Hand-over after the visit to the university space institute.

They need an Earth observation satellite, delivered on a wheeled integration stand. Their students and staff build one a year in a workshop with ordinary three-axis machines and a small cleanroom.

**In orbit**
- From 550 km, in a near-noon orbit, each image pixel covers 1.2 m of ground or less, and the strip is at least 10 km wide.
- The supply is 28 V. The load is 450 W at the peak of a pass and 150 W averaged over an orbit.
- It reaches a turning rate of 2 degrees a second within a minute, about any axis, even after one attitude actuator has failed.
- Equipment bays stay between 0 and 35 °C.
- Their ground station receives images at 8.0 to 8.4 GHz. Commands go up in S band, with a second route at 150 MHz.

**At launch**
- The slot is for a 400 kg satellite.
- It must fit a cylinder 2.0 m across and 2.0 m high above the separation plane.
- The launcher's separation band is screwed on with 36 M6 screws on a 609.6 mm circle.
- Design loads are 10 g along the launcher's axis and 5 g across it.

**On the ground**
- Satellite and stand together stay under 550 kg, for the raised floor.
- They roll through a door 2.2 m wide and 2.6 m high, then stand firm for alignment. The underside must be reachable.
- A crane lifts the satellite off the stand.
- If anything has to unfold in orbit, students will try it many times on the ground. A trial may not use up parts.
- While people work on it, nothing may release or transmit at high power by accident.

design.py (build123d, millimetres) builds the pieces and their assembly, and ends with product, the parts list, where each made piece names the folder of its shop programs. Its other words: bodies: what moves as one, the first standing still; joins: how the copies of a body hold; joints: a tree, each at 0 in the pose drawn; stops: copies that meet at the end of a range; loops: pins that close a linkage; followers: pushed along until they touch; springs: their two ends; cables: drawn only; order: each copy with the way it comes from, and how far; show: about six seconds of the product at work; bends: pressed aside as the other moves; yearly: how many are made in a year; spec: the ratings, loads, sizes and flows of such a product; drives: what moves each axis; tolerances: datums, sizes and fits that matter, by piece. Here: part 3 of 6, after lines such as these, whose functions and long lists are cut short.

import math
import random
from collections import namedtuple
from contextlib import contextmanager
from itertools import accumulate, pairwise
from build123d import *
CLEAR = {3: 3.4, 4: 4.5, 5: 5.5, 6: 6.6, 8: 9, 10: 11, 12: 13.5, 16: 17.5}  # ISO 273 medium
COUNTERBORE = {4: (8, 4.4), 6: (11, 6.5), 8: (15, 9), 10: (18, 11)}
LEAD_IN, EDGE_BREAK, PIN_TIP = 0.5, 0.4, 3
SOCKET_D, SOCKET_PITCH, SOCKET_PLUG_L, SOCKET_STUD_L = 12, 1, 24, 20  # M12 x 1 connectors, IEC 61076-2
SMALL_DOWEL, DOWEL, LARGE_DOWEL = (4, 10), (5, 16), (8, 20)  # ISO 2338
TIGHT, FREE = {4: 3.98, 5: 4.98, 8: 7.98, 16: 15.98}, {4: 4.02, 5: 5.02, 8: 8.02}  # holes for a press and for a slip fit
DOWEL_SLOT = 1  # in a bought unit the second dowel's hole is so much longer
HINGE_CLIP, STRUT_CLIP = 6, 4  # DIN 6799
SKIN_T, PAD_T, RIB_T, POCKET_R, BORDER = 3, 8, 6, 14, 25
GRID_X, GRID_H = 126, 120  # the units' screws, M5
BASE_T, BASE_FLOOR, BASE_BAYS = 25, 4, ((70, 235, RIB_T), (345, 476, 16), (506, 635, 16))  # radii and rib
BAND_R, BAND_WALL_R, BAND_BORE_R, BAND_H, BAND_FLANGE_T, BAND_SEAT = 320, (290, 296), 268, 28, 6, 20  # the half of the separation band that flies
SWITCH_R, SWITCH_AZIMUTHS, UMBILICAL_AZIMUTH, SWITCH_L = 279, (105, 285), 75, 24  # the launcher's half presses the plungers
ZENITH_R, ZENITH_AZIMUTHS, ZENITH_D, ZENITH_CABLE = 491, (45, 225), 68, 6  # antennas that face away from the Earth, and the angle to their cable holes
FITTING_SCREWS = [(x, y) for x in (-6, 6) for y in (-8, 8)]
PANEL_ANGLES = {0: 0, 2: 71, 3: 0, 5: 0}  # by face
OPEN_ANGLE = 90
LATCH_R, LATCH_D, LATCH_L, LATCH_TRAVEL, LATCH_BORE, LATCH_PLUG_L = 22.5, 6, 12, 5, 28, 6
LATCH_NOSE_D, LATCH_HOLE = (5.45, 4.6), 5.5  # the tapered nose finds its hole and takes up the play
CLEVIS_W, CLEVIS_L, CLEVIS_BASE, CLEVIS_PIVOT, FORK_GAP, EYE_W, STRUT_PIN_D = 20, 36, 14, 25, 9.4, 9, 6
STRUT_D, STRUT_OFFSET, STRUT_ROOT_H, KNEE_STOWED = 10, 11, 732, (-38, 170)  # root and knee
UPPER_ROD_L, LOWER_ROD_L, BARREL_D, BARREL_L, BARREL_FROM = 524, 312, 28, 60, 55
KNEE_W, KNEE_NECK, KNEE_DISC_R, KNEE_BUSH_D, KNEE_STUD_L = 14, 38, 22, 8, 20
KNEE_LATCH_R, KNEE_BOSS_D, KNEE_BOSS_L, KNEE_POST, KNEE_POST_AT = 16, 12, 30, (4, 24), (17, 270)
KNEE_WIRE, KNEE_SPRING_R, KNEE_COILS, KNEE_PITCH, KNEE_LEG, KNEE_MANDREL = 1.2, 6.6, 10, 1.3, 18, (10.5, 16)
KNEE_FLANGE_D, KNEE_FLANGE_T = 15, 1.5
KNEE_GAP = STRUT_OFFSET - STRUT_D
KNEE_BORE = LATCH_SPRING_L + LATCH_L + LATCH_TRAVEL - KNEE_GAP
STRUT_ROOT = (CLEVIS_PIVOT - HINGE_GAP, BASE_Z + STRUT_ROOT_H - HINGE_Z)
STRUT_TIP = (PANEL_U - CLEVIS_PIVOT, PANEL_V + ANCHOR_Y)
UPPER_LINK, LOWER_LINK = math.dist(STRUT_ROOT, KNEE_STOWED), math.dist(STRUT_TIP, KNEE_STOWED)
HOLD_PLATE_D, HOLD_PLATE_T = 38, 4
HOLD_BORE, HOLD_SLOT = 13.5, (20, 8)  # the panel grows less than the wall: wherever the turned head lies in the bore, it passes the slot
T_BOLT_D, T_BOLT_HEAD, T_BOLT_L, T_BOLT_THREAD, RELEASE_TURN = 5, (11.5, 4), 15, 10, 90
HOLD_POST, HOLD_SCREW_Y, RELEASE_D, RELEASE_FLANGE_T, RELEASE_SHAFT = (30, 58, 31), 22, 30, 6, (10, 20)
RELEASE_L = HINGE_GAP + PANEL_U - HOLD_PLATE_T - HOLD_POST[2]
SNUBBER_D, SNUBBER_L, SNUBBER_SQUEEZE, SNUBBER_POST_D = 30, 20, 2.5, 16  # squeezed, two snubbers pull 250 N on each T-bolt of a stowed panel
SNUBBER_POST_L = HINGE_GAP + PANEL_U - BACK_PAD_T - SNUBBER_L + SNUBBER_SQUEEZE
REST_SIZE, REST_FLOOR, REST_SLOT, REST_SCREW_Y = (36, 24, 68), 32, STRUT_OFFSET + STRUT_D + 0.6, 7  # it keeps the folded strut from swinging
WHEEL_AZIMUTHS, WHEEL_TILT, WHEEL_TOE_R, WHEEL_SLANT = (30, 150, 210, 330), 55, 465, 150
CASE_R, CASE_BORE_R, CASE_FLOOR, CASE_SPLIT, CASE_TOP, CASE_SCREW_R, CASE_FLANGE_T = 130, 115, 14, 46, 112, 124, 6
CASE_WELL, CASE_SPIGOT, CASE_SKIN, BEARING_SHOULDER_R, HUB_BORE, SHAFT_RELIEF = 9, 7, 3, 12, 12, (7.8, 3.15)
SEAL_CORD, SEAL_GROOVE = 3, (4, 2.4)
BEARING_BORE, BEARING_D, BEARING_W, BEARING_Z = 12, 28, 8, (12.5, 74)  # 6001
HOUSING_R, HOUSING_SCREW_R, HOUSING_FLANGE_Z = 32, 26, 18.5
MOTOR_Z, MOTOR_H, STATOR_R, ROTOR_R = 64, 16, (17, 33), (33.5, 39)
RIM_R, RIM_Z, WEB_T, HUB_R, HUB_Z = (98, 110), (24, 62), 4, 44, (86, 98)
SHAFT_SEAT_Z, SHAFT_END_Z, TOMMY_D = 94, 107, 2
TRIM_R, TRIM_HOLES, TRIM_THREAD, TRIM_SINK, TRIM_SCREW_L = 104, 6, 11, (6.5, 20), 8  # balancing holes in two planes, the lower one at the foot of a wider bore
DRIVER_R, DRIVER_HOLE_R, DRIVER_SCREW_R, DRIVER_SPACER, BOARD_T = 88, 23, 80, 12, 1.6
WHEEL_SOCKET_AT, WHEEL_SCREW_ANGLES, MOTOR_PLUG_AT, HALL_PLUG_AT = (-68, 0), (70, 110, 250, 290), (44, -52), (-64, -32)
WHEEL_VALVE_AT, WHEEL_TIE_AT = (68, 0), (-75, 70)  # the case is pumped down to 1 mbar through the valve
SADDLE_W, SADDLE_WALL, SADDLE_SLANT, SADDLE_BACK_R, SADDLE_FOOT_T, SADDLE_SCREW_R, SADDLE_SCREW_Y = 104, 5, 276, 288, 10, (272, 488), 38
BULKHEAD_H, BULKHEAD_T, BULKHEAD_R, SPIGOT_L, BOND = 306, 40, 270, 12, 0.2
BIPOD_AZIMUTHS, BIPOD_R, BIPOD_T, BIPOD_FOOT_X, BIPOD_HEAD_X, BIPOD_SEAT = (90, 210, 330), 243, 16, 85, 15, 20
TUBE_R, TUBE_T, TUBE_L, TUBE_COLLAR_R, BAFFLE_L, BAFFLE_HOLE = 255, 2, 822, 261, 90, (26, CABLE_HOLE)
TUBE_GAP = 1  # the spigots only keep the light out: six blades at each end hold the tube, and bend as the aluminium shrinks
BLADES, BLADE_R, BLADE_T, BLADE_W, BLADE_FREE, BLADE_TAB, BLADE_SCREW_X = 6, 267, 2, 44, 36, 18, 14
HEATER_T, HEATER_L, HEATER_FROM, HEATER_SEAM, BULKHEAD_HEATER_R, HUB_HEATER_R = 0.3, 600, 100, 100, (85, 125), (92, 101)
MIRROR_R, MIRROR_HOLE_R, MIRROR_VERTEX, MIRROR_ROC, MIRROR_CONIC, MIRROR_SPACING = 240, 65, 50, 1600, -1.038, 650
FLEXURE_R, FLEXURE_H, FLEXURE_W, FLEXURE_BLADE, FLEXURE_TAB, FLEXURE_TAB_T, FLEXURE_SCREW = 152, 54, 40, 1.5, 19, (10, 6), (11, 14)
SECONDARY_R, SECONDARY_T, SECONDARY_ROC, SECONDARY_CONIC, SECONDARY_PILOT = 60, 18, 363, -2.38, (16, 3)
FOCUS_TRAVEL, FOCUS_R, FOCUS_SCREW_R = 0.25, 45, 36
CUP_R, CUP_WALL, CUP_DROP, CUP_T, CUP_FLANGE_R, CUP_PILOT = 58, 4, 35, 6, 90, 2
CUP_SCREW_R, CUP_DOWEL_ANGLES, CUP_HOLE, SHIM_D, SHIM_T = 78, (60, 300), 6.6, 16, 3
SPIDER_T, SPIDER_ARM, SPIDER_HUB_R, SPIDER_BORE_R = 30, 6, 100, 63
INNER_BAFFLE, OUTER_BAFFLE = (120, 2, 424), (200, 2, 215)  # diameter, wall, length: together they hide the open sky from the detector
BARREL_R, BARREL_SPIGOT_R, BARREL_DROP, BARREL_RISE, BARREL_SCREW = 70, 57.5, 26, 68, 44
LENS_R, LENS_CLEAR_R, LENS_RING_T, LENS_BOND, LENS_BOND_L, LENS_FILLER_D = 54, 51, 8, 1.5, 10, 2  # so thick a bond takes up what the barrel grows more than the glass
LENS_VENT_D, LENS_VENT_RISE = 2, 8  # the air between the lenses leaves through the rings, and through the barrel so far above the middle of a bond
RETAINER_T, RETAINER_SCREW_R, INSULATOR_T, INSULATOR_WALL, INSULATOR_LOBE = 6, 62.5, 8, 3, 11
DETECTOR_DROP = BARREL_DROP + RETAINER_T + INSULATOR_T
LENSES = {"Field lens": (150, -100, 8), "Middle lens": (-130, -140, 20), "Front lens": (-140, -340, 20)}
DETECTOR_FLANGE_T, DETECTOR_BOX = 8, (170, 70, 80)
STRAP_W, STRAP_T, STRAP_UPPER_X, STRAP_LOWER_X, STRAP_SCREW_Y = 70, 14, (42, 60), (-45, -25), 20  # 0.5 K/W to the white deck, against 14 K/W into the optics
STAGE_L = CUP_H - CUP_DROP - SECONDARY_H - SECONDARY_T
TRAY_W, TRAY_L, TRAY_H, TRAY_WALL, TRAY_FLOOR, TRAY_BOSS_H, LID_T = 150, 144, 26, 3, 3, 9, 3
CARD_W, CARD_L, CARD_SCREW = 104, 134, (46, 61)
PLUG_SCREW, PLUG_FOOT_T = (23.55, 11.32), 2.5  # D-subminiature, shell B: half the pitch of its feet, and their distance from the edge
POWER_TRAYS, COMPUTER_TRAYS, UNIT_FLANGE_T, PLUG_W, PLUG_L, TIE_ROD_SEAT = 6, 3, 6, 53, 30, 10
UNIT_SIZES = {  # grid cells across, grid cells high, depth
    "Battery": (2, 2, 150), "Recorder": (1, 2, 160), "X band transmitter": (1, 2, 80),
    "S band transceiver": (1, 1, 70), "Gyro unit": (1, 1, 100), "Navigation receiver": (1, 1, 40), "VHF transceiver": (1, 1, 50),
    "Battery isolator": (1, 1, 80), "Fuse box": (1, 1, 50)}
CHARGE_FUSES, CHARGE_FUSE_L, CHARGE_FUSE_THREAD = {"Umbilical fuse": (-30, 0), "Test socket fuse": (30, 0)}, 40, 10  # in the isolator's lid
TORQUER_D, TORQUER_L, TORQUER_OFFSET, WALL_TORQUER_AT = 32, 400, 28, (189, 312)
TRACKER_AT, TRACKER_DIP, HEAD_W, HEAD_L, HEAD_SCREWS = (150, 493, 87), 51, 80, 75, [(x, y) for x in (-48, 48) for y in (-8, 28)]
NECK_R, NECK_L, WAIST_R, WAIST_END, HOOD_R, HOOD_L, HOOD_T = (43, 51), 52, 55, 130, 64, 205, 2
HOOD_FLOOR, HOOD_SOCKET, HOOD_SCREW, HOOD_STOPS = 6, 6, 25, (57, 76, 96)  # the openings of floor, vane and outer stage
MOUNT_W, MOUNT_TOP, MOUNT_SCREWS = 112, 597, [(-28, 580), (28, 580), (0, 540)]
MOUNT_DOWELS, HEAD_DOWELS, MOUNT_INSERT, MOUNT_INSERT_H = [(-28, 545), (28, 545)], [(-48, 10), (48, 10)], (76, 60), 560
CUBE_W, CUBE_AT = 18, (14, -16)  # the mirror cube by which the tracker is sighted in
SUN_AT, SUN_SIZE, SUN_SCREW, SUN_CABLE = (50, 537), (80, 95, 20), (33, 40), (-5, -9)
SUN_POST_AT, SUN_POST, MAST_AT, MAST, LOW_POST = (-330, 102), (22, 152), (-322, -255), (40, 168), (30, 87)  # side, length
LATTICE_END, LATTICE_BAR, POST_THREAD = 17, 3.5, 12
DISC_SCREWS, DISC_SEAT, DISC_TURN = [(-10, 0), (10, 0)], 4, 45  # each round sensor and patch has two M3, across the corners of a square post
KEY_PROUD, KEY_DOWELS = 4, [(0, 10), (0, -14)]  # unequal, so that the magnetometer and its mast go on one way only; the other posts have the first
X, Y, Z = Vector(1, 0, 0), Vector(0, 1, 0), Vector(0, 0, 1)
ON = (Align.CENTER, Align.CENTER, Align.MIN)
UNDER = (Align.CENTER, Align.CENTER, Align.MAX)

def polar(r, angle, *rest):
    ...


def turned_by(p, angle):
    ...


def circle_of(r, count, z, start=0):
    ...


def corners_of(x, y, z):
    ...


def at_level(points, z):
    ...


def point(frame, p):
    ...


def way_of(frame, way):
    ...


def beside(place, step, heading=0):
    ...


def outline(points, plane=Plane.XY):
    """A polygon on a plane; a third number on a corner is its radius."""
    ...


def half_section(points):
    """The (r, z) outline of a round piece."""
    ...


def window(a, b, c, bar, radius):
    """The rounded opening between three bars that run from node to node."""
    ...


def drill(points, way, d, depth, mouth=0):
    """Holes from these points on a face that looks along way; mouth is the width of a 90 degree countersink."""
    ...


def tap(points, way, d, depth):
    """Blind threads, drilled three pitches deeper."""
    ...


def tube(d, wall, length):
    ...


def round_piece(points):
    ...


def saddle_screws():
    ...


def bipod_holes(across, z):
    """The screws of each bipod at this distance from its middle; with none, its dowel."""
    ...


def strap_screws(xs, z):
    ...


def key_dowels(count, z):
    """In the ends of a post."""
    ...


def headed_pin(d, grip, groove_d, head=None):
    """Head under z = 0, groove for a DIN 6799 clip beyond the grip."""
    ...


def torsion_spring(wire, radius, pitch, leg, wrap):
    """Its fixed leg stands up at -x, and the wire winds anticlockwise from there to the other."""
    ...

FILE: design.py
# ---------------------------------------------------------------- struts, whose pins lie along x, and hold-downs
def make_strut_clevis():
    half, ear = CLEVIS_L / 2, 10
    with BuildPart() as part:
        extrude(outline([(-half, 0), (half, 0), (half, CLEVIS_BASE), (ear, CLEVIS_BASE), (ear, CLEVIS_PIVOT + ear, ear - 1), (-ear, CLEVIS_PIVOT + ear, ear - 1),
                         (-ear, CLEVIS_BASE), (-half, CLEVIS_BASE)], Plane.YZ), CLEVIS_W / 2, both=True)
        tap(at_level(FITTING_SCREWS, 0), -Z, 4, 10)
        with Locations((0, 0, CLEVIS_BASE)):
            Box(FORK_GAP, CLEVIS_L, CLEVIS_L, align=ON, mode=Mode.SUBTRACT)
        for side in (-1, 1):
            drill([(side * CLEVIS_W / 2, 0, CLEVIS_PIVOT)], side * X, STRUT_PIN_D, CLEVIS_W / 2, mouth=STRUT_PIN_D + 2 * LEAD_IN)
    return part.part


def make_hold_down_plate():
    with BuildPart() as part:
        with BuildSketch():
            Circle(HOLD_PLATE_D / 2)
            SlotOverall(*HOLD_SLOT, mode=Mode.SUBTRACT)
        extrude(amount=HOLD_PLATE_T)
        drill(at_level(FITTING_SCREWS, HOLD_PLATE_T), Z, 4, HOLD_PLATE_T)
    return part.part


def make_t_bolt():
    """Its head stands on z = 0, and lies along y. A PTFE film keeps it from seizing on the plate in vacuum."""
    (across_head, high), r, relief = T_BOLT_HEAD, T_BOLT_D / 2, T_BOLT_THREAD - T_BOLT_L
    with BuildPart() as part:
        revolve(half_section([(0, -T_BOLT_L), (r - LEAD_IN, -T_BOLT_L), (r, LEAD_IN - T_BOLT_L), (r, relief), (2, relief), (2, relief + 1.5), (r, relief + 1.5), (r, 0),
                              (across_head / 2, 0), (across_head / 2, high), (0, high)]), Axis.Z)
        Box(T_BOLT_D + 0.4, 2 * across_head, 4 * T_BOLT_L, mode=Mode.INTERSECT)
    return part.part


def release_foot(high):
    with BuildPart() as part:
        with BuildSketch():
            RectangleRounded(*HOLD_POST[:2], 8)
        extrude(amount=high)
        drill([(0, s * HOLD_SCREW_Y, high) for s in (-1, 1)], Z, CLEAR[5], high)
    return part.part


def make_hold_down_post():
    with BuildPart() as part:
        add(release_foot(HOLD_POST[2]))
        drill([(0, 0, HOLD_POST[2])], Z, 20, HOLD_POST[2])
    return part.part

def make_release_case():
    """The stowed panel's plate bears on its nose."""
    with BuildPart() as part:
        add(release_foot(RELEASE_FLANGE_T))
        revolve(half_section([(0, 0), (RELEASE_D / 2 - 1, 0), (RELEASE_D / 2 - 1, RELEASE_L - 6), (10, RELEASE_L), (0, RELEASE_L)]), Axis.Z)
        drill([(0, 0, RELEASE_L)], Z, RELEASE_SHAFT[0] + 0.06, RELEASE_SHAFT[1] + 1)
    return part.part


def make_release_shaft():
    """It hangs under z = 0, a millimetre below the case's nose."""
    with BuildPart() as part:
        Cylinder(RELEASE_SHAFT[0] / 2, RELEASE_SHAFT[1], align=UNDER)
        drill([(0, 0, 0)], Z, T_BOLT_D, T_BOLT_THREAD + 2)
    return part.part


def make_snubber_post():
    with BuildPart() as part:
        Cylinder(SNUBBER_POST_D / 2, SNUBBER_POST_L, align=ON)
        chamfer(part.edges().filter_by(GeomType.CIRCLE), LEAD_IN)
        tap([(0, 0, SNUBBER_POST_L)], Z, 6, POST_THREAD)
        tap([(0, 0, 0)], -Z, 6, POST_THREAD)
    return part.part


def make_snubber():
    return round_piece([(0, -10), (3, -10), (3, 0), (SNUBBER_D / 2, 0), (SNUBBER_D / 2, SNUBBER_L, 2), (0, SNUBBER_L)])


def make_strut_rest():
    wide, long, high = REST_SIZE
    half = [(wide / 2, 0), (wide / 2, high), (REST_SLOT / 2 + 2, high), (REST_SLOT / 2, high - 4), (REST_SLOT / 2, REST_FLOOR, 5.2)]
    with BuildPart() as part:
        extrude(outline(half + [(-p[0], *p[1:]) for p in reversed(half)], Plane.XZ), long / 2, both=True)
        drill([(0, s * REST_SCREW_Y, REST_FLOOR) for s in (-1, 1)], Z, CLEAR[4], REST_FLOOR)
    return part.part


def make_strut_pin():
    return headed_pin(STRUT_PIN_D, CLEVIS_W + 0.4, STRUT_CLIP)


def make_rod_end():  # ISO 12240-4, size 6, male; ball and housing as one piece
    with BuildPart() as part:
        Cylinder(10, 6.75)
        Cylinder(4.5, EYE_W)
        with Locations(Plane(origin=(8, 0, 0), z_dir=X).location):
            Cylinder(3, 28, align=ON)
        Cylinder(STRUT_PIN_D / 2, EYE_W, mode=Mode.SUBTRACT)
    return part.part


def knee_at(tip):
    """Where the strut's two links meet."""
    reach = math.dist(STRUT_ROOT, tip)
    heading = math.degrees(math.atan2(tip[1] - STRUT_ROOT[1], tip[0] - STRUT_ROOT[0]))
    spread = math.degrees(math.acos((UPPER_LINK ** 2 + reach ** 2 - LOWER_LINK ** 2) / (2 * UPPER_LINK * reach)))
    return beside(STRUT_ROOT, (UPPER_LINK, 0), heading - spread)


def knee_angle(angle):
    """Between the links, when the panel is open by this angle."""
    reach = math.dist(STRUT_ROOT, turned_by(STRUT_TIP, -angle))
    return math.degrees(math.acos((UPPER_LINK ** 2 + LOWER_LINK ** 2 - reach ** 2) / (2 * UPPER_LINK * LOWER_LINK)))


def make_knee_block():
    """On the upper link, which lies along x; z = 0 faces the disc."""
    with BuildPart() as part:
        with BuildSketch():
            Circle(KNEE_W / 2)
            Rectangle(KNEE_NECK, KNEE_W, align=(Align.MIN, Align.CENTER))
        extrude(amount=-STRUT_D)
        with Locations((KNEE_LATCH_R, 0)):
            Cylinder(KNEE_BOSS_D / 2, KNEE_BOSS_L, align=UNDER)
        drill([(0, 0, -STRUT_D)], -Z, STRUT_PIN_D, STRUT_D, mouth=STRUT_PIN_D + 2 * LEAD_IN)
        drill([(KNEE_LATCH_R, 0, 0)], Z, LATCH_D, KNEE_BORE, mouth=LATCH_D + 2 * LEAD_IN)
        tap([(KNEE_NECK, 0, -STRUT_D / 2)], X, 6, KNEE_STUD_L / 2 + 2)
    return part.part


def make_knee_disc():
    """On the lower link, which lies along x. The latch pin rides on its underside until it finds the hole."""
    with BuildPart() as part:
        with BuildSketch() as sketch:
            Circle(KNEE_DISC_R)
            Rectangle(KNEE_NECK, KNEE_W, align=(Align.MIN, Align.CENTER))
            fillet([v for v in sketch.vertices() if 0 < v.X < KNEE_DISC_R], 5.5)
        extrude(amount=STRUT_D / 2, both=True)
        drill([(0, 0, -STRUT_D / 2)], -Z, KNEE_BUSH_D, STRUT_D, mouth=KNEE_BUSH_D + 2 * LEAD_IN)
        drill([polar(KNEE_LATCH_R, knee_angle(OPEN_ANGLE), -STRUT_D / 2)], -Z, LATCH_HOLE, STRUT_D)
        drill([polar(*KNEE_POST_AT, -STRUT_D / 2)], -Z, TIGHT[KNEE_POST[0]], STRUT_D)
        tap([(KNEE_NECK, 0, 0)], X, 6, KNEE_STUD_L / 2 + 2)
    return part.part


def make_knee_bush():
    bore, r = STRUT_PIN_D / 2, KNEE_BUSH_D / 2 + 0.02
    return round_piece([(bore, -KNEE_GAP), (r + 2, -KNEE_GAP), (r + 2, 0), (r, 0), (r, STRUT_D - KNEE_GAP), (bore, STRUT_D - KNEE_GAP)])


def make_knee_pin():
    """Its long head is the spring's mandrel, and the flange keeps the spring on it."""
    with BuildPart() as part:
        add(headed_pin(STRUT_PIN_D, STRUT_OFFSET + STRUT_D + 0.2, STRUT_CLIP, KNEE_MANDREL))
        with Locations((0, 0, -KNEE_MANDREL[1])):
            Cylinder(KNEE_FLANGE_D / 2, KNEE_FLANGE_T, align=UNDER)
    return part.part


def leg_lead(radius, d):
    """The angle from the root of a knee spring's leg to the round stop that it bears on."""
    return math.degrees(math.acos((KNEE_SPRING_R + (KNEE_WIRE + d) / 2) / radius))


def knee_wrap(angle):
    """One leg bears on the block's boss, the other on the disc's post."""
    return 360 * KNEE_COILS + KNEE_POST_AT[1] - knee_angle(angle) - leg_lead(KNEE_POST_AT[0], KNEE_POST[0]) - leg_lead(KNEE_LATCH_R, KNEE_BOSS_D)


def knee_spring(angle):
    return torsion_spring(KNEE_WIRE, KNEE_SPRING_R, KNEE_PITCH, KNEE_LEG, knee_wrap(angle))


def make_stowed_knee_spring():
    return knee_spring(0)


def make_open_knee_spring():
    return knee_spring(PANEL_ANGLES[2])


def strut_rod(length):
    with BuildPart() as part:
        Cylinder(STRUT_D / 2, length)
        for s in (-1, 1):
            tap([(0, 0, s * length / 2)], s * Z, 6, 17)
    return part.part


def make_upper_strut():
    return strut_rod(UPPER_ROD_L)


def make_lower_strut():
    return strut_rod(LOWER_ROD_L)


def make_strut_barrel():  # a plain sleeve with a collar at each end
    bore, r = STRUT_D / 2 + 0.05, BARREL_D / 2
    end = [(bore, 0), (bore + 3, 0), (bore + 3, 5), (r - 2, 5), (r - 2, 9), (r - 1, 9), (r, 10)]
    return round_piece(end + [(x, BARREL_L - z) for x, z in reversed(end)])


# ---------------------------------------------------------------- reaction wheels: z = 0 is the mounting face
def wheel_seat():
    """Where a wheel sits on its bracket."""
    run, rise = polar(WHEEL_SLANT, WHEEL_TILT)
    return Pos(WHEEL_TOE_R - run, 0, rise) * Rot(0, WHEEL_TILT, 0) * Rot(0, 0, 90)


def wheel_screws(z):
    return [polar(CASE_SCREW_R, a, z) for a in WHEEL_SCREW_ANGLES]


def trim_holes(plane):
    """Mouths of the threads in the upper (0) or the lower (1) balancing plane."""
    return circle_of(TRIM_R, TRIM_HOLES, RIM_Z[1] - plane * TRIM_SINK[1], plane * 180 / TRIM_HOLES)


def make_wheel_bracket():
    """A hollow wedge; x is the radius, z the height above the deck."""
    back, foot, wall, (inner, outer) = SADDLE_BACK_R, SADDLE_FOOT_T, SADDLE_WALL, SADDLE_SCREW_R
    steep, ridge = math.tan(math.radians(WHEEL_TILT)), beside((WHEEL_TOE_R, 0), (SADDLE_SLANT, 0), 180 - WHEEL_TILT)
    toe = WHEEL_TOE_R - wall / math.sin(math.radians(WHEEL_TILT))
    with BuildPart() as part:
        extrude(outline([(inner - 10, 0), (outer + 10, 0), (outer + 10, foot), (WHEEL_TOE_R - foot / steep, foot, 8.2), ridge,
                         (back, ridge[1] - (ridge[0] - back) / steep), (back, foot, 8.2), (inner - 10, foot)], Plane.XZ), SADDLE_W / 2, both=True)
        extrude(outline([(back + wall, wall, 12), (toe - wall / steep, wall, 28), (back + wall, (toe - back - wall) * steep, 18)], Plane.XZ), SADDLE_W, both=True, mode=Mode.SUBTRACT)
        drill(at_level(saddle_screws(), foot), Z, CLEAR[6], foot)
        tap([point(wheel_seat(), p) for p in wheel_screws(0)], way_of(wheel_seat(), Z), 5, 14.5)
    return part.part


def make_lower_case():
    """Its threads are blind: only the hermetic socket and the valve pass the floor."""
    seat, (gland, deep) = BEARING_Z[0], SEAL_GROOVE
    with BuildPart() as part:
        revolve(half_section([(0, 0), (CASE_R - 1, 0), (CASE_R, 1), (CASE_R, CASE_SPLIT), (CASE_BORE_R + gland + LEAD_IN, CASE_SPLIT), (CASE_BORE_R + gland, CASE_SPLIT - LEAD_IN),
                              (CASE_BORE_R + gland, CASE_SPLIT - deep), (CASE_BORE_R, CASE_SPLIT - deep), (CASE_BORE_R, CASE_FLOOR, 2), (HOUSING_R, CASE_FLOOR), (HOUSING_R, seat),
                              (BEARING_SHOULDER_R, seat), (BEARING_SHOULDER_R, CASE_WELL), (0, CASE_WELL)]), Axis.Z)
        tap(circle_of(CASE_SCREW_R, 6, CASE_SPLIT), Z, 4, 12)
        tap(circle_of(HOUSING_SCREW_R, 3, seat), Z, 4, 7.2)
        tap(circle_of(DRIVER_SCREW_R, 6, CASE_FLOOR), Z, 3, 7.5)
        drill(wheel_screws(CASE_SPLIT), Z, CLEAR[5], CASE_SPLIT)
        drill(at_level([WHEEL_SOCKET_AT, WHEEL_VALVE_AT], CASE_FLOOR), Z, SOCKET_D, CASE_FLOOR)
    return part.part


def make_upper_case():
    spigot, low, flange, room, hub = CASE_BORE_R - 0.05, CASE_SPLIT - CASE_SPIGOT, CASE_SPLIT + CASE_FLANGE_T, RIM_R[1] + 2, HUB_R + 3
    with BuildPart() as part:
        revolve(half_section([(room, low), (spigot - 1, low), (spigot, low + 2), (spigot, CASE_SPLIT), (CASE_R, CASE_SPLIT), (CASE_R, flange), (room + 4, flange),
                              (room + 4, RIM_Z[1] + 6, 3), (hub + 3, RIM_Z[1] + 12, 3), (hub + 3, CASE_TOP, 4), (0, CASE_TOP), (0, CASE_TOP - CASE_SKIN), (hub, CASE_TOP - CASE_SKIN, 2),
                              (hub, RIM_Z[1] + 9), (room, RIM_Z[1] + 3, 2)]), Axis.Z)
        drill(circle_of(CASE_SCREW_R, 6, flange), Z, CLEAR[4], CASE_FLANGE_T)
        drill(wheel_screws(flange), Z, CLEAR[5], CASE_FLANGE_T)
    return part.part


def make_bearing_housing():
    low, lip, bore, pilot, seat = BEARING_Z[0], BEARING_Z[1] + BEARING_W, BEARING_D / 2, HOUSING_R - 0.03, STATOR_R[0] - 0.02
    with BuildPart() as part:
        revolve(half_section([(bore + LEAD_IN, low), (pilot - LEAD_IN, low), (pilot, low + LEAD_IN), (pilot, HOUSING_FLANGE_Z), (19, HOUSING_FLANGE_Z, 1), (19, MOTOR_Z), (seat, MOTOR_Z),
                              (seat, lip + 2 - LEAD_IN), (seat - LEAD_IN, lip + 2), (BEARING_SHOULDER_R, lip + 2), (BEARING_SHOULDER_R, lip), (bore, lip), (bore, low + LEAD_IN)]), Axis.Z)
        drill(circle_of(HOUSING_SCREW_R, 3, HOUSING_FLANGE_Z), Z, CLEAR[4], HOUSING_FLANGE_Z)
    return part.part


def make_wheel_shaft():
    """The flywheel slips on, so that no pressing force passes the balls; a tommy bar in the tip holds the shaft while the nut is tightened."""
    head, r, root, relief = BEARING_Z[0], BEARING_BORE / 2, SHAFT_RELIEF[0] / 2, SHAFT_SEAT_Z + SHAFT_RELIEF[1]
    hub, step = HUB_BORE / 2 - 0.02, BEARING_Z[1] + BEARING_W + 1
    with BuildPart() as part:
        revolve(half_section([(0, head - 2.5), (8, head - 2.5), (8, head), (r, head), (r, step), (hub, step + LEAD_IN), (hub, SHAFT_SEAT_Z - LEAD_IN), (hub - LEAD_IN, SHAFT_SEAT_Z),
                              (root, SHAFT_SEAT_Z), (root, relief), (5, relief), (5, SHAFT_END_Z - 1), (4, SHAFT_END_Z), (0, SHAFT_END_Z)]), Axis.Z)
        drill([(0, r, SHAFT_END_Z - 2.5)], Y, TOMMY_D, 2 * r)
    return part.part


def make_inner_spacer():
    return tube(16, 1.95, BEARING_Z[1] - BEARING_Z[0] - BEARING_W)


def make_outer_spacer():  # lapped against the inner one for 40 N of preload; drawn equal
    return tube(BEARING_D - 0.1, 1.95, BEARING_Z[1] - BEARING_Z[0] - BEARING_W)


def make_hub_spacer():
    return tube(16, 1.95, HUB_Z[0] - BEARING_Z[1] - BEARING_W)


def make_flywheel():
    """It carries the motor's rotor, so no drive torque passes the shaft. Glued and spinning on its own bearings, it is trimmed to G0.4 by set screws in its rim."""
    web, bore, seat, (wide, deep) = RIM_Z[1] - WEB_T, HUB_BORE / 2, ROTOR_R[1] + 0.02, TRIM_SINK
    with BuildPart() as part:
        revolve(half_section([(RIM_R[0], RIM_Z[0]), (RIM_R[1] - LEAD_IN, RIM_Z[0]), (RIM_R[1], RIM_Z[0] + LEAD_IN), (RIM_R[1], RIM_Z[1]), (HUB_R, RIM_Z[1], 2), (HUB_R, HUB_Z[0] + 4),
                              (14, HUB_Z[1]), (bore, HUB_Z[1]), (bore, HUB_Z[0] + LEAD_IN), (bore + LEAD_IN, HUB_Z[0]), (35, HUB_Z[0]), (35, MOTOR_Z + MOTOR_H), (seat, MOTOR_Z + MOTOR_H),
                              (seat, web + LEAD_IN), (seat + LEAD_IN, web), (RIM_R[0], web, 2)]), Axis.Z)
        tap(trim_holes(0) + trim_holes(1), Z, 5, TRIM_THREAD)
        drill([(x, y, RIM_Z[1]) for x, y, _ in trim_holes(1)], Z, wide, deep)
        with Locations(*trim_holes(1)):
            Cone(0, wide / 2, 0.3 * wide, align=UNDER, mode=Mode.SUBTRACT)
    return part.part


def make_wheel_stator():
    return tube(2 * STATOR_R[1], STATOR_R[1] - STATOR_R[0], MOTOR_H)


def make_wheel_rotor():
    return tube(2 * ROTOR_R[1], ROTOR_R[1] - ROTOR_R[0], MOTOR_H)


def make_bearing_inner():
    return tube(17.1, (17.1 - BEARING_BORE) / 2, BEARING_W)


def make_bearing_outer():
    return tube(BEARING_D, (BEARING_D - 17.2) / 2, BEARING_W)


def o_ring(bore):
    with BuildPart() as part:
        Torus((bore + SEAL_CORD) / 2, SEAL_CORD / 2)
    return part.part


def make_wheel_seal():
    return o_ring(2 * CASE_BORE_R)


def socket_with_plug(stud):
    """An M12 bulkhead socket: its stud stands on z = 0, flange and plug lie under it."""
    with BuildPart() as part:
        with BuildSketch():
            RegularPolygon(8.5, 6, major_radius=False)
        extrude(amount=-6)
        Cylinder(7, SOCKET_PLUG_L, align=UNDER)
        Cylinder(SOCKET_D / 2, stud, align=ON)
    return part.part


def make_wheel_socket():
    return socket_with_plug(CASE_FLOOR + 1)


def make_wheel_valve():  # drawn shut and capped
    return socket_with_plug(CASE_FLOOR - 2)


def make_board_spacer():
    return tube(6, 1.4, DRIVER_SPACER)


def make_wheel_board():
    with BuildPart() as part:
        Cylinder(DRIVER_R, BOARD_T, align=ON)
        drill([(0, 0, BOARD_T)], Z, 2 * DRIVER_HOLE_R, BOARD_T)
        drill(circle_of(DRIVER_SCREW_R, 6, BOARD_T), Z, 3.2, BOARD_T)
    return part.part


# ---------------------------------------------------------------- telescope
def make_bipod():
    high, foot, head = BULKHEAD_H - BASE_T, BIPOD_FOOT_X, BIPOD_HEAD_X
    half = [(foot - 12, 0), (foot + 12, 0), (foot + 12, 24), (head + 12, high - 24, 20), (head + 12, high)]
    with BuildPart() as part:
        with BuildSketch():
            add(outline(half[1:] + [(-p[0], *p[1:]) for p in half[:0:-1]]))
            add(outline([(12 - foot, 24, 8), (foot - 12, 24, 8), (0, high - 26, 8)]), mode=Mode.SUBTRACT)
        extrude(amount=BIPOD_T / 2, both=True)
        for x, y, way in ((foot, 0, -Y), (head, high, Y)):
            tap([(s * x, y, 0) for s in (-1, 1)], way, 8, 17)
            drill([(0, y, 0)], way, TIGHT[8], LARGE_DOWEL[1] / 2 + 2)
    return part.part


def flexure_holes(side, across):
    """On the bulkhead (side -1) or under the mirror (1): the two screws of each flexure (across -1, 1) or its dowel (0)."""
    return [turned_by((FLEXURE_R + side * FLEXURE_SCREW[0], s * FLEXURE_SCREW[1]), a) for a in BIPOD_AZIMUTHS for s in across]


def blade_holes(z):
    """For each blade: the way it faces, its two screws and its dowel at one end."""
    return [(polar(1, a, 0), [turned_by((BLADE_R, s * BLADE_SCREW_X, z), a) for s in (-1, 1)], [polar(BLADE_R, a, z)]) for a in range(0, 360, 360 // BLADES)]


def blade_seats(z):
    """Flats on a rim, with their threads and dowel holes."""
    with PolarLocations(BLADE_R, BLADES):
        Box(BLADE_W, 4 * BLADE_W, 4 * BULKHEAD_T, align=(Align.MIN, Align.CENTER, Align.CENTER), mode=Mode.SUBTRACT)
    for way, threads, dowel in blade_holes(z):
        tap(threads, way, 5, 9.5)
        drill(dowel, way, FREE[4], SMALL_DOWEL[1] - 1)


def make_tube_blade():
    y = (BLADE_FREE + BLADE_TAB) / 2
    with BuildPart() as part:
        with BuildSketch():
            RectangleRounded(BLADE_W, BLADE_FREE + 2 * BLADE_TAB, 3)
        extrude(amount=BLADE_T)
        drill(corners_of(BLADE_SCREW_X, y, BLADE_T), Z, CLEAR[5], BLADE_T)
        drill([(0, s * y, BLADE_T) for s in (-1, 1)], Z, FREE[4], BLADE_T)
    return part.part


def make_bulkhead():
    step = BULKHEAD_T - SPIGOT_L
    with BuildPart() as part:
        revolve(half_section([(BARREL_SPIGOT_R, 0), (BULKHEAD_R, 0), (BULKHEAD_R, step), (TUBE_R - TUBE_GAP, step), (TUBE_R - TUBE_GAP, BULKHEAD_T), (INNER_BAFFLE[0] / 2 + BOND, BULKHEAD_T),
                              (INNER_BAFFLE[0] / 2 + BOND, step), (BARREL_SPIGOT_R, step)]), Axis.Z)
        with BuildSketch(Plane.XY.offset(BASE_FLOOR)) as bays:
            for inner, outer in ((FLEXURE_R + 4, BIPOD_R - 12), (76, FLEXURE_R - 20)):
                Circle(outer)
                Circle(inner, mode=Mode.SUBTRACT)
            for a in range(0, 180, 30):
                Rectangle(4 * BULKHEAD_R, RIB_T, rotation=a, mode=Mode.SUBTRACT)
            fillet(bays.vertices(), 10)
        extrude(amount=BULKHEAD_T, mode=Mode.SUBTRACT)
        blade_seats(step - BLADE_TAB / 2)
        drill(bipod_holes(BIPOD_HEAD_X, BULKHEAD_T), Z, CLEAR[8], BULKHEAD_T)
        drill(bipod_holes(BIPOD_HEAD_X, BULKHEAD_T), Z, COUNTERBORE[8][0], BULKHEAD_T - BIPOD_SEAT)
        drill(bipod_holes(0, 0), -Z, FREE[8], LARGE_DOWEL[1] / 2 + 2)
        drill(at_level(flexure_holes(-1, (-1, 1)), BULKHEAD_T), Z, CLEAR[5], BULKHEAD_T)
        drill(at_level(flexure_holes(-1, (0,)), BULKHEAD_T), Z, FREE[5], BULKHEAD_T)
        tap(corners_of(BARREL_SCREW, BARREL_SCREW, 0), -Z, 5, 14)
    return part.part


def make_mirror_flexure():
    tab, high, t, (foot, head), (x, y) = FLEXURE_TAB, FLEXURE_H, FLEXURE_BLADE / 2, FLEXURE_TAB_T, FLEXURE_SCREW
    with BuildPart() as part:
        extrude(outline([(-tab, 0), (t, 0), (t, high - head, 5.2), (tab, high - head), (tab, high), (-t, high), (-t, foot, 5.2), (-tab, foot)], Plane.XZ), FLEXURE_W / 2, both=True)
        drill([(-x, s * y, foot) for s in (-1, 1)], Z, 5, foot)
        drill([(x, s * y, high) for s in (-1, 1)], Z, CLEAR[5], head)
        drill([(-x, 0, foot), (x, 0, high)], Z, TIGHT[5], foot)
    return part.part


def make_primary_mirror():
    """Double-arch back, with three bonded inserts. Both mirrors' hyperboloids are drawn as spheres"""
    face = lambda r: (r, MIRROR_VERTEX + r * r / (2 * MIRROR_ROC))
    with BuildPart() as part:
        with BuildSketch(Plane.XZ):
            with BuildLine():
                ThreePointArc(face(MIRROR_HOLE_R), face(150), face(MIRROR_R))
                Polyline(face(MIRROR_R), (MIRROR_R, 52), (182, 0), (140, 0), (MIRROR_HOLE_R, 32), face(MIRROR_HOLE_R))
            make_face()
        revolve(axis=Axis.Z)
        drill(at_level(flexure_holes(1, (-1, 1)), 0), -Z, 5, 14)
        drill(at_level(flexure_holes(1, (0,)), 0), -Z, FREE[5], 12)
    return part.part


def make_secondary_mirror():
    with BuildPart() as part:
        with BuildSketch(Plane.XZ):
            with BuildLine():
                rim = (SECONDARY_R, SECONDARY_R ** 2 / (2 * SECONDARY_ROC))
                TangentArc((0, 0), rim, tangent=(1, 0))
                Polyline(rim, (SECONDARY_R, SECONDARY_T), (0, SECONDARY_T), (0, 0))
            make_face()
        revolve(axis=Axis.Z)
        drill([(0, 0, SECONDARY_T)], Z, SECONDARY_PILOT[0] + 0.04, SECONDARY_PILOT[1] + 0.5)
    return part.part


def make_focus_shim():
    """Three are lapped at alignment: they tilt the secondary mirror, and bring the image into the middle of the actuator's stroke."""
    return tube(SHIM_D, (SHIM_D - CLEAR[5]) / 2, SHIM_T)


def cup_dowels(z):
    return [polar(CUP_SCREW_R, a, z) for a in CUP_DOWEL_ANGLES]


def make_focus_mount():
    """It hangs in the spider's hub with actuator and mirror, and lifts out through the aperture; z = 0 lies on the shims."""
    floor, inner, pilot, low = CUP_T - CUP_DROP, CUP_R - CUP_WALL, FOCUS_R + 0.03, -CUP_DROP - CUP_PILOT
    with BuildPart() as part:
        revolve(half_section([(6, -CUP_DROP), (pilot, -CUP_DROP), (pilot, low + LEAD_IN), (pilot + LEAD_IN, low), (CUP_R, low), (CUP_R, 0), (CUP_FLANGE_R, 0), (CUP_FLANGE_R, CUP_T),
                              (inner, CUP_T), (inner, floor, 2), (6, floor)]), Axis.Z)
        drill(circle_of(FOCUS_SCREW_R, 3, floor), Z, CLEAR[4], CUP_T)
        drill(circle_of(CUP_SCREW_R, 3, CUP_T), Z, CUP_HOLE, CUP_T)  # it is slid in these until a star's image is round
        drill(cup_dowels(CUP_T), Z, FREE[5], CUP_T)  # then reamed together with the spider, while the mirrors are bagged
    return part.part


def make_focus_case():
    with BuildPart() as part:
        Cylinder(FOCUS_R, STAGE_L - 8, align=UNDER)
        drill([(0, 0, 8 - STAGE_L)], -Z, 40.06, 16 + FOCUS_TRAVEL)
        drill(circle_of(FOCUS_SCREW_R, 3, 0), Z, 4, 12)
    return part.part


def make_focus_output():
    r, pilot = SECONDARY_PILOT[0] / 2, SECONDARY_PILOT[1]
    return round_piece([(0, -pilot), (r, -pilot), (r, 0), (35, 0), (35, 8 - FOCUS_TRAVEL), (20, 8 - FOCUS_TRAVEL), (20, 24), (0, 24)])


def collar_heights():
    """Of the middles of the tube's two collars, above its lower end."""
    inset = BLADE_FREE + BLADE_TAB / 2 - TUBE_GAP
    return inset, TUBE_L - inset


def make_metering_tube():
    """Each collar has six lands with bonded Invar inserts."""
    with BuildPart() as part:
        Cylinder(TUBE_R + TUBE_T, TUBE_L, align=ON)
        for z in collar_heights():
            with Locations((0, 0, z)):
                Cylinder(TUBE_COLLAR_R, BLADE_TAB)
                with PolarLocations(0, BLADES // 2, angular_range=180):
                    Box(2 * BLADE_R, BLADE_W, BLADE_TAB)
            for way, threads, dowel in blade_holes(z):
                drill(threads, way, 5, 10)
                drill(dowel, way, FREE[4], SMALL_DOWEL[1] - 1)
        Cylinder(TUBE_R, TUBE_L, align=ON, mode=Mode.SUBTRACT)
    return part.part


def make_tube_heater():
    """Half a sleeve about z, on the side of +y."""
    with BuildPart() as part:
        add(tube(2 * (TUBE_R + TUBE_T + 0.05 + HEATER_T), HEATER_T, HEATER_L))
        with Locations((0, 2)):
            Box(4 * TUBE_R, 2 * TUBE_R, HEATER_L, align=(Align.CENTER, Align.MAX, Align.MIN), mode=Mode.SUBTRACT)
    return part.part


def ring_heater(radii):
    return tube(2 * radii[1], radii[1] - radii[0], HEATER_T)


def make_front_baffle():
    with BuildPart() as part:
        add(tube(2 * (TUBE_R + TUBE_T), TUBE_T, BAFFLE_L))
        drill([(-TUBE_R - 2 * TUBE_T, 0, BAFFLE_HOLE[0])], -X, BAFFLE_HOLE[1], 4 * TUBE_T)
    return part.part


def make_spider():
    step, spigot, hub = SPIGOT_L / 2, TUBE_R - BOND, OUTER_BAFFLE[0] / 2 - OUTER_BAFFLE[1] - BOND
    with BuildPart() as part:
        with BuildSketch(Plane.XY.offset(step)):
            Circle(BULKHEAD_R)
        extrude(amount=SPIDER_T - 2 * step)
        Cylinder(TUBE_R - TUBE_GAP, step, align=ON)
        with Locations((0, 0, SPIDER_T)):
            Cylinder(spigot, step, align=UNDER)
        Cylinder(MIRROR_R + 5, step, align=ON, mode=Mode.SUBTRACT)
        Cylinder(hub, step, align=ON)
        with BuildSketch() as gaps:
            Circle(MIRROR_R + 5)
            Circle(SPIDER_HUB_R + 2, mode=Mode.SUBTRACT)
            with PolarLocations(0, 3, 180):
                Rectangle(BULKHEAD_R, SPIDER_ARM, align=(Align.MIN, Align.CENTER), mode=Mode.SUBTRACT)
            fillet(gaps.vertices(), 10)
        extrude(amount=SPIDER_T, mode=Mode.SUBTRACT)
        blade_seats(SPIDER_T / 2)
        drill([(0, 0, SPIDER_T)], Z, 2 * SPIDER_BORE_R, SPIDER_T)
        tap(circle_of(CUP_SCREW_R, 3, SPIDER_T), Z, 5, 13)
        drill(cup_dowels(SPIDER_T), Z, TIGHT[5], DOWEL[1] - SHIM_T - CUP_T + 2)
    return part.part


def make_primary_baffle():
    return tube(*INNER_BAFFLE)


def make_secondary_baffle():
    return tube(*OUTER_BAFFLE)


def lens_lands():
    """The height of each lens's lower land above the bulkhead's underside, and then of the last ring's top."""
    lands = [-BARREL_DROP]
    for name in LENSES:
        lands.append(lands[-1] + lens_edge(name) + LENS_RING_T)
    return lands


def lens_middles():
    return [z + lens_edge(name) / 2 for name, z in zip(LENSES, lens_lands())]


def barrel_lip():
    return round(lens_lands()[-1] + SEAL_GROOVE[1], 1)


def make_lens_barrel():
    """The lenses go in from the detector's end; an O-ring under the lip presses the stack on the retainer."""
    spigot, bore, lip = BARREL_SPIGOT_R - 0.05, LENS_R + LENS_BOND, barrel_lip()
    with BuildPart() as part:
        revolve(half_section([(bore + LEAD_IN, -BARREL_DROP), (BARREL_R, -BARREL_DROP), (BARREL_R, 0), (spigot, 0), (spigot, BARREL_RISE - 1), (spigot - 1, BARREL_RISE),
                              (LENS_CLEAR_R, BARREL_RISE), (LENS_CLEAR_R, lip), (bore, lip), (bore, LEAD_IN - BARREL_DROP)]), Axis.Z)
        drill(corners_of(BARREL_SCREW, BARREL_SCREW, 0), Z, CLEAR[5], BARREL_DROP)
        tap(circle_of(RETAINER_SCREW_R, 4, -BARREL_DROP), -Z, 3, 7.5)
        for angle in range(22, 360, 90):  # the bonds are injected here
            drill([polar(BARREL_R, angle, round(z)) for z in lens_middles()], polar(1, angle, 0), LENS_FILLER_D, BARREL_R - LENS_R)
        drill([(BARREL_R, 0, round(z) + LENS_VENT_RISE) for z in lens_middles()[:-1]], X, LENS_VENT_D, BARREL_R - LENS_R)
    return part.part


def make_lens_retainer():
    with BuildPart() as part:
        add(tube(2 * BARREL_R, BARREL_R - LENS_CLEAR_R, RETAINER_T))
        drill(corners_of(BARREL_SCREW, BARREL_SCREW, RETAINER_T), Z, CLEAR[5], RETAINER_T)
        drill(circle_of(RETAINER_SCREW_R, 4, RETAINER_T), Z, CLEAR[3], RETAINER_T)
    return part.part


def make_lens_bond():
    return tube(2 * (LENS_R + LENS_BOND), LENS_BOND, LENS_BOND_L)


def make_lens_cushion():
    return o_ring(2 * LENS_CLEAR_R + 2)


def make_detector_insulator():
    """It keeps the camera's heat out of the optics: a narrow ring against stray light, with a lobe at each screw."""
    ring = LENS_CLEAR_R + INSULATOR_WALL
    with BuildPart() as part:
        with BuildSketch() as sketch:
            Circle(ring)
            for angle in (-45, 45):
                SlotCenterToCenter(2 * math.hypot(BARREL_SCREW, BARREL_SCREW), INSULATOR_LOBE, rotation=angle)
            fillet([v for v in sketch.vertices() if abs(math.hypot(v.X, v.Y) - ring) < 0.01], 3.2)
            Circle(LENS_CLEAR_R, mode=Mode.SUBTRACT)
        extrude(amount=INSULATOR_T)
        drill(corners_of(BARREL_SCREW, BARREL_SCREW, INSULATOR_T), Z, CLEAR[5], INSULATOR_T)
    return part.part


def sag(radius):
    return radius - math.copysign(math.sqrt(radius ** 2 - LENS_CLEAR_R ** 2), radius)


def lens_edge(name):
    upper, lower, thickness = LENSES[name]
    return thickness + sag(upper) - sag(lower)


def make_lens(name):
    """Its flat lower land lies on z = 0."""
    (_, lower, thickness), edge = LENSES[name], lens_edge(name)
    low, high = (0, -sag(lower)), (0, thickness - sag(lower))
    with BuildPart() as part:
        with BuildSketch(Plane.XZ):
            with BuildLine():
                TangentArc(low, (LENS_CLEAR_R, 0), tangent=(1, 0))
                TangentArc(high, (LENS_CLEAR_R, edge), tangent=(1, 0))
                Polyline((LENS_CLEAR_R, edge), (LENS_R, edge), (LENS_R, 0), (LENS_CLEAR_R, 0))
                Line(low, high)
            make_face()
        revolve(axis=Axis.Z)
    return part.part


def make_lens_ring():
    r = LENS_R + LENS_BOND - 0.15
    with BuildPart() as part:
        add(tube(2 * r, r - LENS_CLEAR_R, LENS_RING_T))
        drill([(r, 0, LENS_RING_T / 2)], X, LENS_VENT_D, r)
    return part.part


DETECTOR_L = DETECTOR_FLANGE_T + DETECTOR_BOX[2]


def make_detector_unit():
    with BuildPart() as part:
        Cylinder(BARREL_R, DETECTOR_FLANGE_T, align=UNDER)
        with Locations((0, 0, -DETECTOR_FLANGE_T)):
            Box(*DETECTOR_BOX, align=UNDER)
        with Locations((DETECTOR_BOX[0] / 2, 0, -50)):
            Box(40, 40, 14)
        Box(2 * LENS_CLEAR_R, 12, 6, align=UNDER, mode=Mode.SUBTRACT)
        drill(corners_of(BARREL_SCREW, BARREL_SCREW, 0), Z, CLEAR[5], DETECTOR_FLANGE_T)
        drill(strap_screws(STRAP_UPPER_X, -DETECTOR_L), -Z, 5, 13)
    return part.part


def make_thermal_strap():
    """Copper foils between two end blocks, from the deck at z = 0 up to the detector."""
    top, t = BULKHEAD_H - DETECTOR_DROP - DETECTOR_L - BASE_T, STRAP_T
    left, right = STRAP_LOWER_X[0] - 10, STRAP_UPPER_X[1] + 10
    with BuildPart() as part:
        extrude(outline([(left, 0), (t, 0, t + 9), (t, top - t, 9), (right, top - t), (right, top), (0, top, t + 9), (0, t, 9), (left, t)], Plane.XZ), STRAP_W / 2, both=True)
        drill(strap_screws(STRAP_UPPER_X, top), Z, CLEAR[5], t)
        drill(strap_screws(STRAP_LOWER_X, t), Z, 6, t)
    return part.part


# ---------------------------------------------------------------- avionics: z = 0 lies on the wall, plugs point to -y
def plug_screws(z):
    return [(s * PLUG_SCREW[0], PLUG_SCREW[1] - CARD_L / 2, z) for s in (-1, 1)]

def make_tray():
    with BuildPart() as part:
        with BuildSketch():
            RectangleRounded(TRAY_W, TRAY_L, 6)
        extrude(amount=TRAY_H)
        x, y, neck = TRAY_W / 2 - TRAY_WALL, TRAY_L / 2 - TRAY_WALL, CARD_W / 2 + 4
        quarter = [(x, y - 18, 5.5), (neck, y - 18, 5.5), (neck, y, 5.5)]
        room = [(i * p[0], j * p[1], p[2]) for i, j in ((1, 1), (-1, 1), (-1, -1), (1, -1)) for p in quarter[::i * j]]
        extrude(outline(room, Plane.XY.offset(TRAY_BOSS_H)), TRAY_H, mode=Mode.SUBTRACT)
        extrude(outline([(i * p[0], j * p[1], p[2]) for i, j in ((1, 1), (-1, 1), (-1, -1), (1, -1)) for p in [(x, y - 18, 5.5), (CARD_SCREW[0] - 5, y - 18, 5.5), (CARD_SCREW[0] - 5, y, 5.5)][::i * j]],
                        Plane.XY.offset(TRAY_FLOOR)), TRAY_H, mode=Mode.SUBTRACT)
        with Locations((0, -TRAY_L / 2, TRAY_BOSS_H)):
            Box(58, 4 * TRAY_WALL, TRAY_H, align=ON, mode=Mode.SUBTRACT)
        for ledge, _, _ in plug_screws(0):
            extrude(outline([(ledge - 10, -y - 1), (ledge + 10, -y - 1), (ledge + 10, -y), (ledge + 4, -y, 5.5), (ledge + 4, 18 - y, 3),
                             (ledge - 4, 18 - y, 3), (ledge - 4, -y, 5.5), (ledge - 10, -y)]), TRAY_BOSS_H)
        drill(corners_of(GRID_X / 2, GRID_H / 2, TRAY_H), Z, CLEAR[5], TRAY_H)
        drill(corners_of(*CARD_SCREW, TRAY_BOSS_H) + plug_screws(TRAY_BOSS_H), Z, 3, TRAY_BOSS_H)
    return part.part


def make_tray_lid():
    with BuildPart() as part:
        with BuildSketch():
            RectangleRounded(TRAY_W, TRAY_L, 6)
        extrude(amount=LID_T)
        drill(corners_of(GRID_X / 2, GRID_H / 2, LID_T), Z, CLEAR[5], LID_T)
    return part.part


def card():
    with BuildPart() as part:
        with BuildSketch():
            RectangleRounded(CARD_W, CARD_L, 3)
        extrude(amount=BOARD_T)
        drill(corners_of(*CARD_SCREW, BOARD_T) + plug_screws(BOARD_T), Z, 3.2, BOARD_T)
    return part.part


def make_power_board():
    return card()


def make_computer_board():
    return card()


def make_tray_connector():  # D-subminiature, 25 poles, with its plug and cable clamp
    inboard = (Align.CENTER, Align.MIN, Align.MIN)
    with BuildPart() as part:
        Box(PLUG_W, 6, 12.5, align=inboard)
        Box(PLUG_W - 14, 14, 12.5, align=inboard)
        Box(PLUG_W, 15, PLUG_FOOT_T, align=inboard)
        Box(PLUG_W, PLUG_L, 12.5, align=(Align.CENTER, Align.MAX, Align.MIN))
        drill([(s * PLUG_SCREW[0], PLUG_SCREW[1], PLUG_FOOT_T) for s in (-1, 1)], Z, 3.2, PLUG_FOOT_T)
    return part.part


def unit_screws(name):
    across, high, _ = UNIT_SIZES[name]
    return corners_of(across * GRID_X / 2, high * GRID_H / 2, UNIT_FLANGE_T)


def unit_plug(name):
    """The middle of the face where a unit's cables leave its plug."""
    return (0, 12 - UNIT_SIZES[name][1] * GRID_H / 2 - PLUG_L, 26)


def unit(name):
    across, high, depth = UNIT_SIZES[name]
    with BuildPart() as part:
        Box(across * GRID_X + 24, high * GRID_H + 24, UNIT_FLANGE_T, align=ON)
        with BuildSketch():
            RectangleRounded(across * GRID_X + 20, high * GRID_H - 24, 6)
        extrude(amount=depth)
        with Locations(unit_plug(name)):
            Box(70, PLUG_L, 14, align=(Align.CENTER, Align.MIN, Align.CENTER))
        drill(unit_screws(name), Z, CLEAR[5], UNIT_FLANGE_T)
    return part.part


def make_battery_isolator():
    with BuildPart() as part:
        add(unit("Battery isolator"))
        drill(at_level(CHARGE_FUSES.values(), UNIT_SIZES["Battery isolator"][2]), Z, SOCKET_D, CHARGE_FUSE_THREAD + 2)
    return part.part


def make_charge_fuse():
    return round_piece([(0, -CHARGE_FUSE_THREAD), (SOCKET_D / 2, -CHARGE_FUSE_THREAD), (SOCKET_D / 2, 0), (9, 0), (9, CHARGE_FUSE_L), (0, CHARGE_FUSE_L)])


def make_torque_rod():
    """Along y, beside its two screws."""
    with BuildPart() as part:
        with Locations((TORQUER_OFFSET, 0, 22)):
            Cylinder(TORQUER_D / 2, TORQUER_L, rotation=(90, 0, 0))
        for s in (-1, 1):
            extrude(outline([(-8, 0), (TORQUER_OFFSET + 20, 0), (TORQUER_OFFSET + 20, 42, 12), (8, 42, 12), (8, UNIT_FLANGE_T), (-8, UNIT_FLANGE_T)], Plane.XZ.offset(s * GRID_H)), 8, both=True)
        drill([(0, s * GRID_H, UNIT_FLANGE_T) for s in (-1, 1)], Z, CLEAR[5], UNIT_FLANGE_T)
    return part.part


def make_band_insert():
    """A switch with its plunger pressed in, or the umbilical: it is screwed down into the band's seat, and ends at the plane of separation."""
    r, end = SOCKET_D / 2, BAND_SEAT - BAND_H
    return round_piece([(0, end), (r, end), (r, 0), (8, 0), (8, SWITCH_L), (0, SWITCH_L)])


def make_plug_socket():
    """Its stud stands on z = 0; a plug screws into its mouth."""
    with BuildPart() as part:
        add(socket_with_plug(SOCKET_STUD_L))
        drill([(0, 0, -SOCKET_PLUG_L)], -Z, SOCKET_D, 10)
    return part.part


def make_key_plug():
    return round_piece([(0, -22), (13, -22), (13, -4), (10, -4), (10, 0), (SOCKET_D / 2, 0), (SOCKET_D / 2, 8), (0, 8)])


# ---------------------------------------------------------------- star tracker: z is its line of sight
TRACKER = Pos(TRACKER_AT) * Rot(TRACKER_DIP, 0, 0)


def hole_and_slot(dowels, z, d, depth):
    """A unit's seat for two dowels, in its underside: the slot points at the hole."""
    hole, slot = map(Vector, dowels)
    with BuildSketch(Plane.XY.offset(z), mode=Mode.PRIVATE) as seats:
        with Locations(hole):
            Circle(d / 2)
        with Locations(slot):
            SlotCenterToCenter(DOWEL_SLOT, d, rotation=X.get_angle(slot - hole))
    extrude(seats.sketch, depth, Z, mode=Mode.SUBTRACT)


def make_tracker_head():
    with BuildPart() as part:
        with BuildSketch():
            RectangleRounded(HEAD_W, HEAD_W, 8)
        extrude(amount=-HEAD_L)
        with Locations((0, 0, -HEAD_L)):
            Box(MOUNT_W, HEAD_W, UNIT_FLANGE_T, align=ON)
        Cylinder(28, 30, align=ON)
        drill(at_level(HEAD_SCREWS, UNIT_FLANGE_T - HEAD_L), Z, CLEAR[5], UNIT_FLANGE_T)
        hole_and_slot(HEAD_DOWELS, -HEAD_L, FREE[5], UNIT_FLANGE_T)
        drill(corners_of(HOOD_SCREW, HOOD_SCREW, 0), Z, 4, 10)
    return part.part


def make_tracker_mount():
    """In the wall's axes, under the tracker's middle."""
    head = Pos(-TRACKER_AT[0], 0, 0) * TRACKER
    low, high = point(head, (0, -HEAD_W / 2 - 5, -HEAD_L))[1:], point(head, (0, HEAD_W / 2 + 4, -HEAD_L))[1:]
    with BuildPart() as part:
        extrude(outline([(low[0], 0), (MOUNT_TOP, 0), (MOUNT_TOP, high[1] - 14), high, low], Plane.YZ), MOUNT_W / 2, both=True)
        tap([point(head, (*p, -HEAD_L)) for p in HEAD_SCREWS], way_of(head, Z), 5, 12)
        tap(at_level(MOUNT_SCREWS, 0), -Z, 5, 10)
        drill([point(head, (*p, -HEAD_L)) for p in HEAD_DOWELS], way_of(head, Z), TIGHT[5], DOWEL[1] - 4)
        drill(at_level(MOUNT_DOWELS, 0), -Z, TIGHT[5], DOWEL[1] / 2 + 2)
    return part.part


def make_alignment_cube():
    with BuildPart() as part:
        Box(CUBE_W, CUBE_W, CUBE_W, align=ON)
    return part.part


def make_hood_root():
    """The hood's first two stages."""
    (root, neck), t = NECK_R, HOOD_T
    with BuildPart() as part:
        revolve(half_section([(HOOD_STOPS[0] / 2, 0), (root, 0), (neck, NECK_L), (WAIST_R - EDGE_BREAK, NECK_L), (WAIST_R, NECK_L + EDGE_BREAK), (WAIST_R, WAIST_END), (WAIST_R - t, WAIST_END),
                              (WAIST_R - t, NECK_L + t), (neck - t, NECK_L + t), (root - 1, HOOD_FLOOR), (HOOD_STOPS[0] / 2, HOOD_FLOOR)]), Axis.Z)
        drill(corners_of(HOOD_SCREW, HOOD_SCREW, HOOD_FLOOR), Z, CLEAR[4], HOOD_FLOOR)
    return part.part


def make_tracker_hood():
    """The outer stage; its floor is the second vane."""
    low, socket, stop, bore, e = WAIST_END - HOOD_SOCKET, WAIST_R + 0.05, HOOD_STOPS[2] / 2, HOOD_R - HOOD_T, EDGE_BREAK
    return round_piece([(socket + LEAD_IN, low), (HOOD_R - e, low), (HOOD_R, low + e), (HOOD_R, HOOD_L - e), (HOOD_R - e, HOOD_L), (bore + e, HOOD_L), (bore, HOOD_L - e),
                        (bore, WAIST_END + HOOD_T), (stop, WAIST_END + HOOD_T), (stop, WAIST_END), (socket, WAIST_END), (socket, low + LEAD_IN)])


def make_hood_vane():
    outside = 2 * (WAIST_R - HOOD_T) - 0.4
    return tube(outside, (outside - HOOD_STOPS[1]) / 2, 1)


def make_fine_sun_sensor():
    with BuildPart() as part:
        with BuildSketch():
            RectangleRounded(*SUN_SIZE[:2], 5)
        extrude(amount=SUN_SIZE[2])
        Cylinder(13, SUN_SIZE[2] + 12, align=ON)
        drill(corners_of(*SUN_SCREW, SUN_SIZE[2]), Z, CLEAR[4], SUN_SIZE[2])
    return part.part


def make_sensor_cap():
    return round_piece([(12.7, 0), (15, 0), (18, 34), (0, 34), (0, 32), (12.7, 32)])


def screwed_disc(d, high):
    """A small sensor or antenna."""
    with BuildPart() as part:
        revolve(half_section([(0, 0), (d / 2, 0), (d / 2, high, high / 2), (0, high)]), Axis.Z)
        drill(at_level(DISC_SCREWS, high), Z, CLEAR[3], high)
        drill(at_level(DISC_SCREWS, high), Z, 6, high - DISC_SEAT)
    return part.part


def make_coarse_sun_sensor():
    return screwed_disc(28, 14)


def make_magnetometer():
    with BuildPart() as part:
        add(screwed_disc(58, 8))
        hole_and_slot(KEY_DOWELS, 0, FREE[4], 5)
    return part.part


def make_navigation_antenna():
    return screwed_disc(ZENITH_D, 12)


def make_patch_antenna():
    return screwed_disc(38, 18)


# ---------------------------------------------------------------- antennas
def post_ends(length, keys):
    """A disc's two threads on top; the thread and the dowels that hold it on the deck."""
    tap([turned_by((*p, length), DISC_TURN) for p in DISC_SCREWS], Z, 3, 7.5)
    if keys:
        tap([(0, 0, 0)], -Z, 6, POST_THREAD)
        drill(key_dowels(keys, 0), -Z, TIGHT[4], SMALL_DOWEL[1] - 2)


def lattice(side, length, keys):
    """A square post along z, its faces opened to a zigzag of bars."""
    bays, rail = max(round((length - 2 * LATTICE_END) / (0.8 * side)), 2), side / 2 - LATTICE_BAR / 2
    nodes = [(rail * (-1) ** i, LATTICE_END + i * (length - 2 * LATTICE_END) / bays) for i in range(bays + 1)]
    with BuildPart() as part:
        Box(side, side, length, align=ON)
        for plane in (Plane.XZ, Plane.YZ):
            for bars in zip(nodes, nodes[1:], nodes[2:]):
                extrude(outline(window(*bars, LATTICE_BAR, 3.2), plane), side, both=True, mode=Mode.SUBTRACT)
        post_ends(length, keys)
    return part.part


def make_sun_post():
    return lattice(*SUN_POST, 1)


def make_magnetometer_mast():
    with BuildPart() as part:
        add(lattice(*MAST, 2))
        drill(key_dowels(2, MAST[1]), Z, TIGHT[4], SMALL_DOWEL[1] - 2)
    return part.part


def make_low_post():
    with BuildPart() as part:
        add(lattice(*LOW_POST, 0))
        tap([(s * 8, -LOW_POST[0] / 2, LATTICE_END / 2) for s in (-1, 1)], -Y, 4, 10)
    return part.part
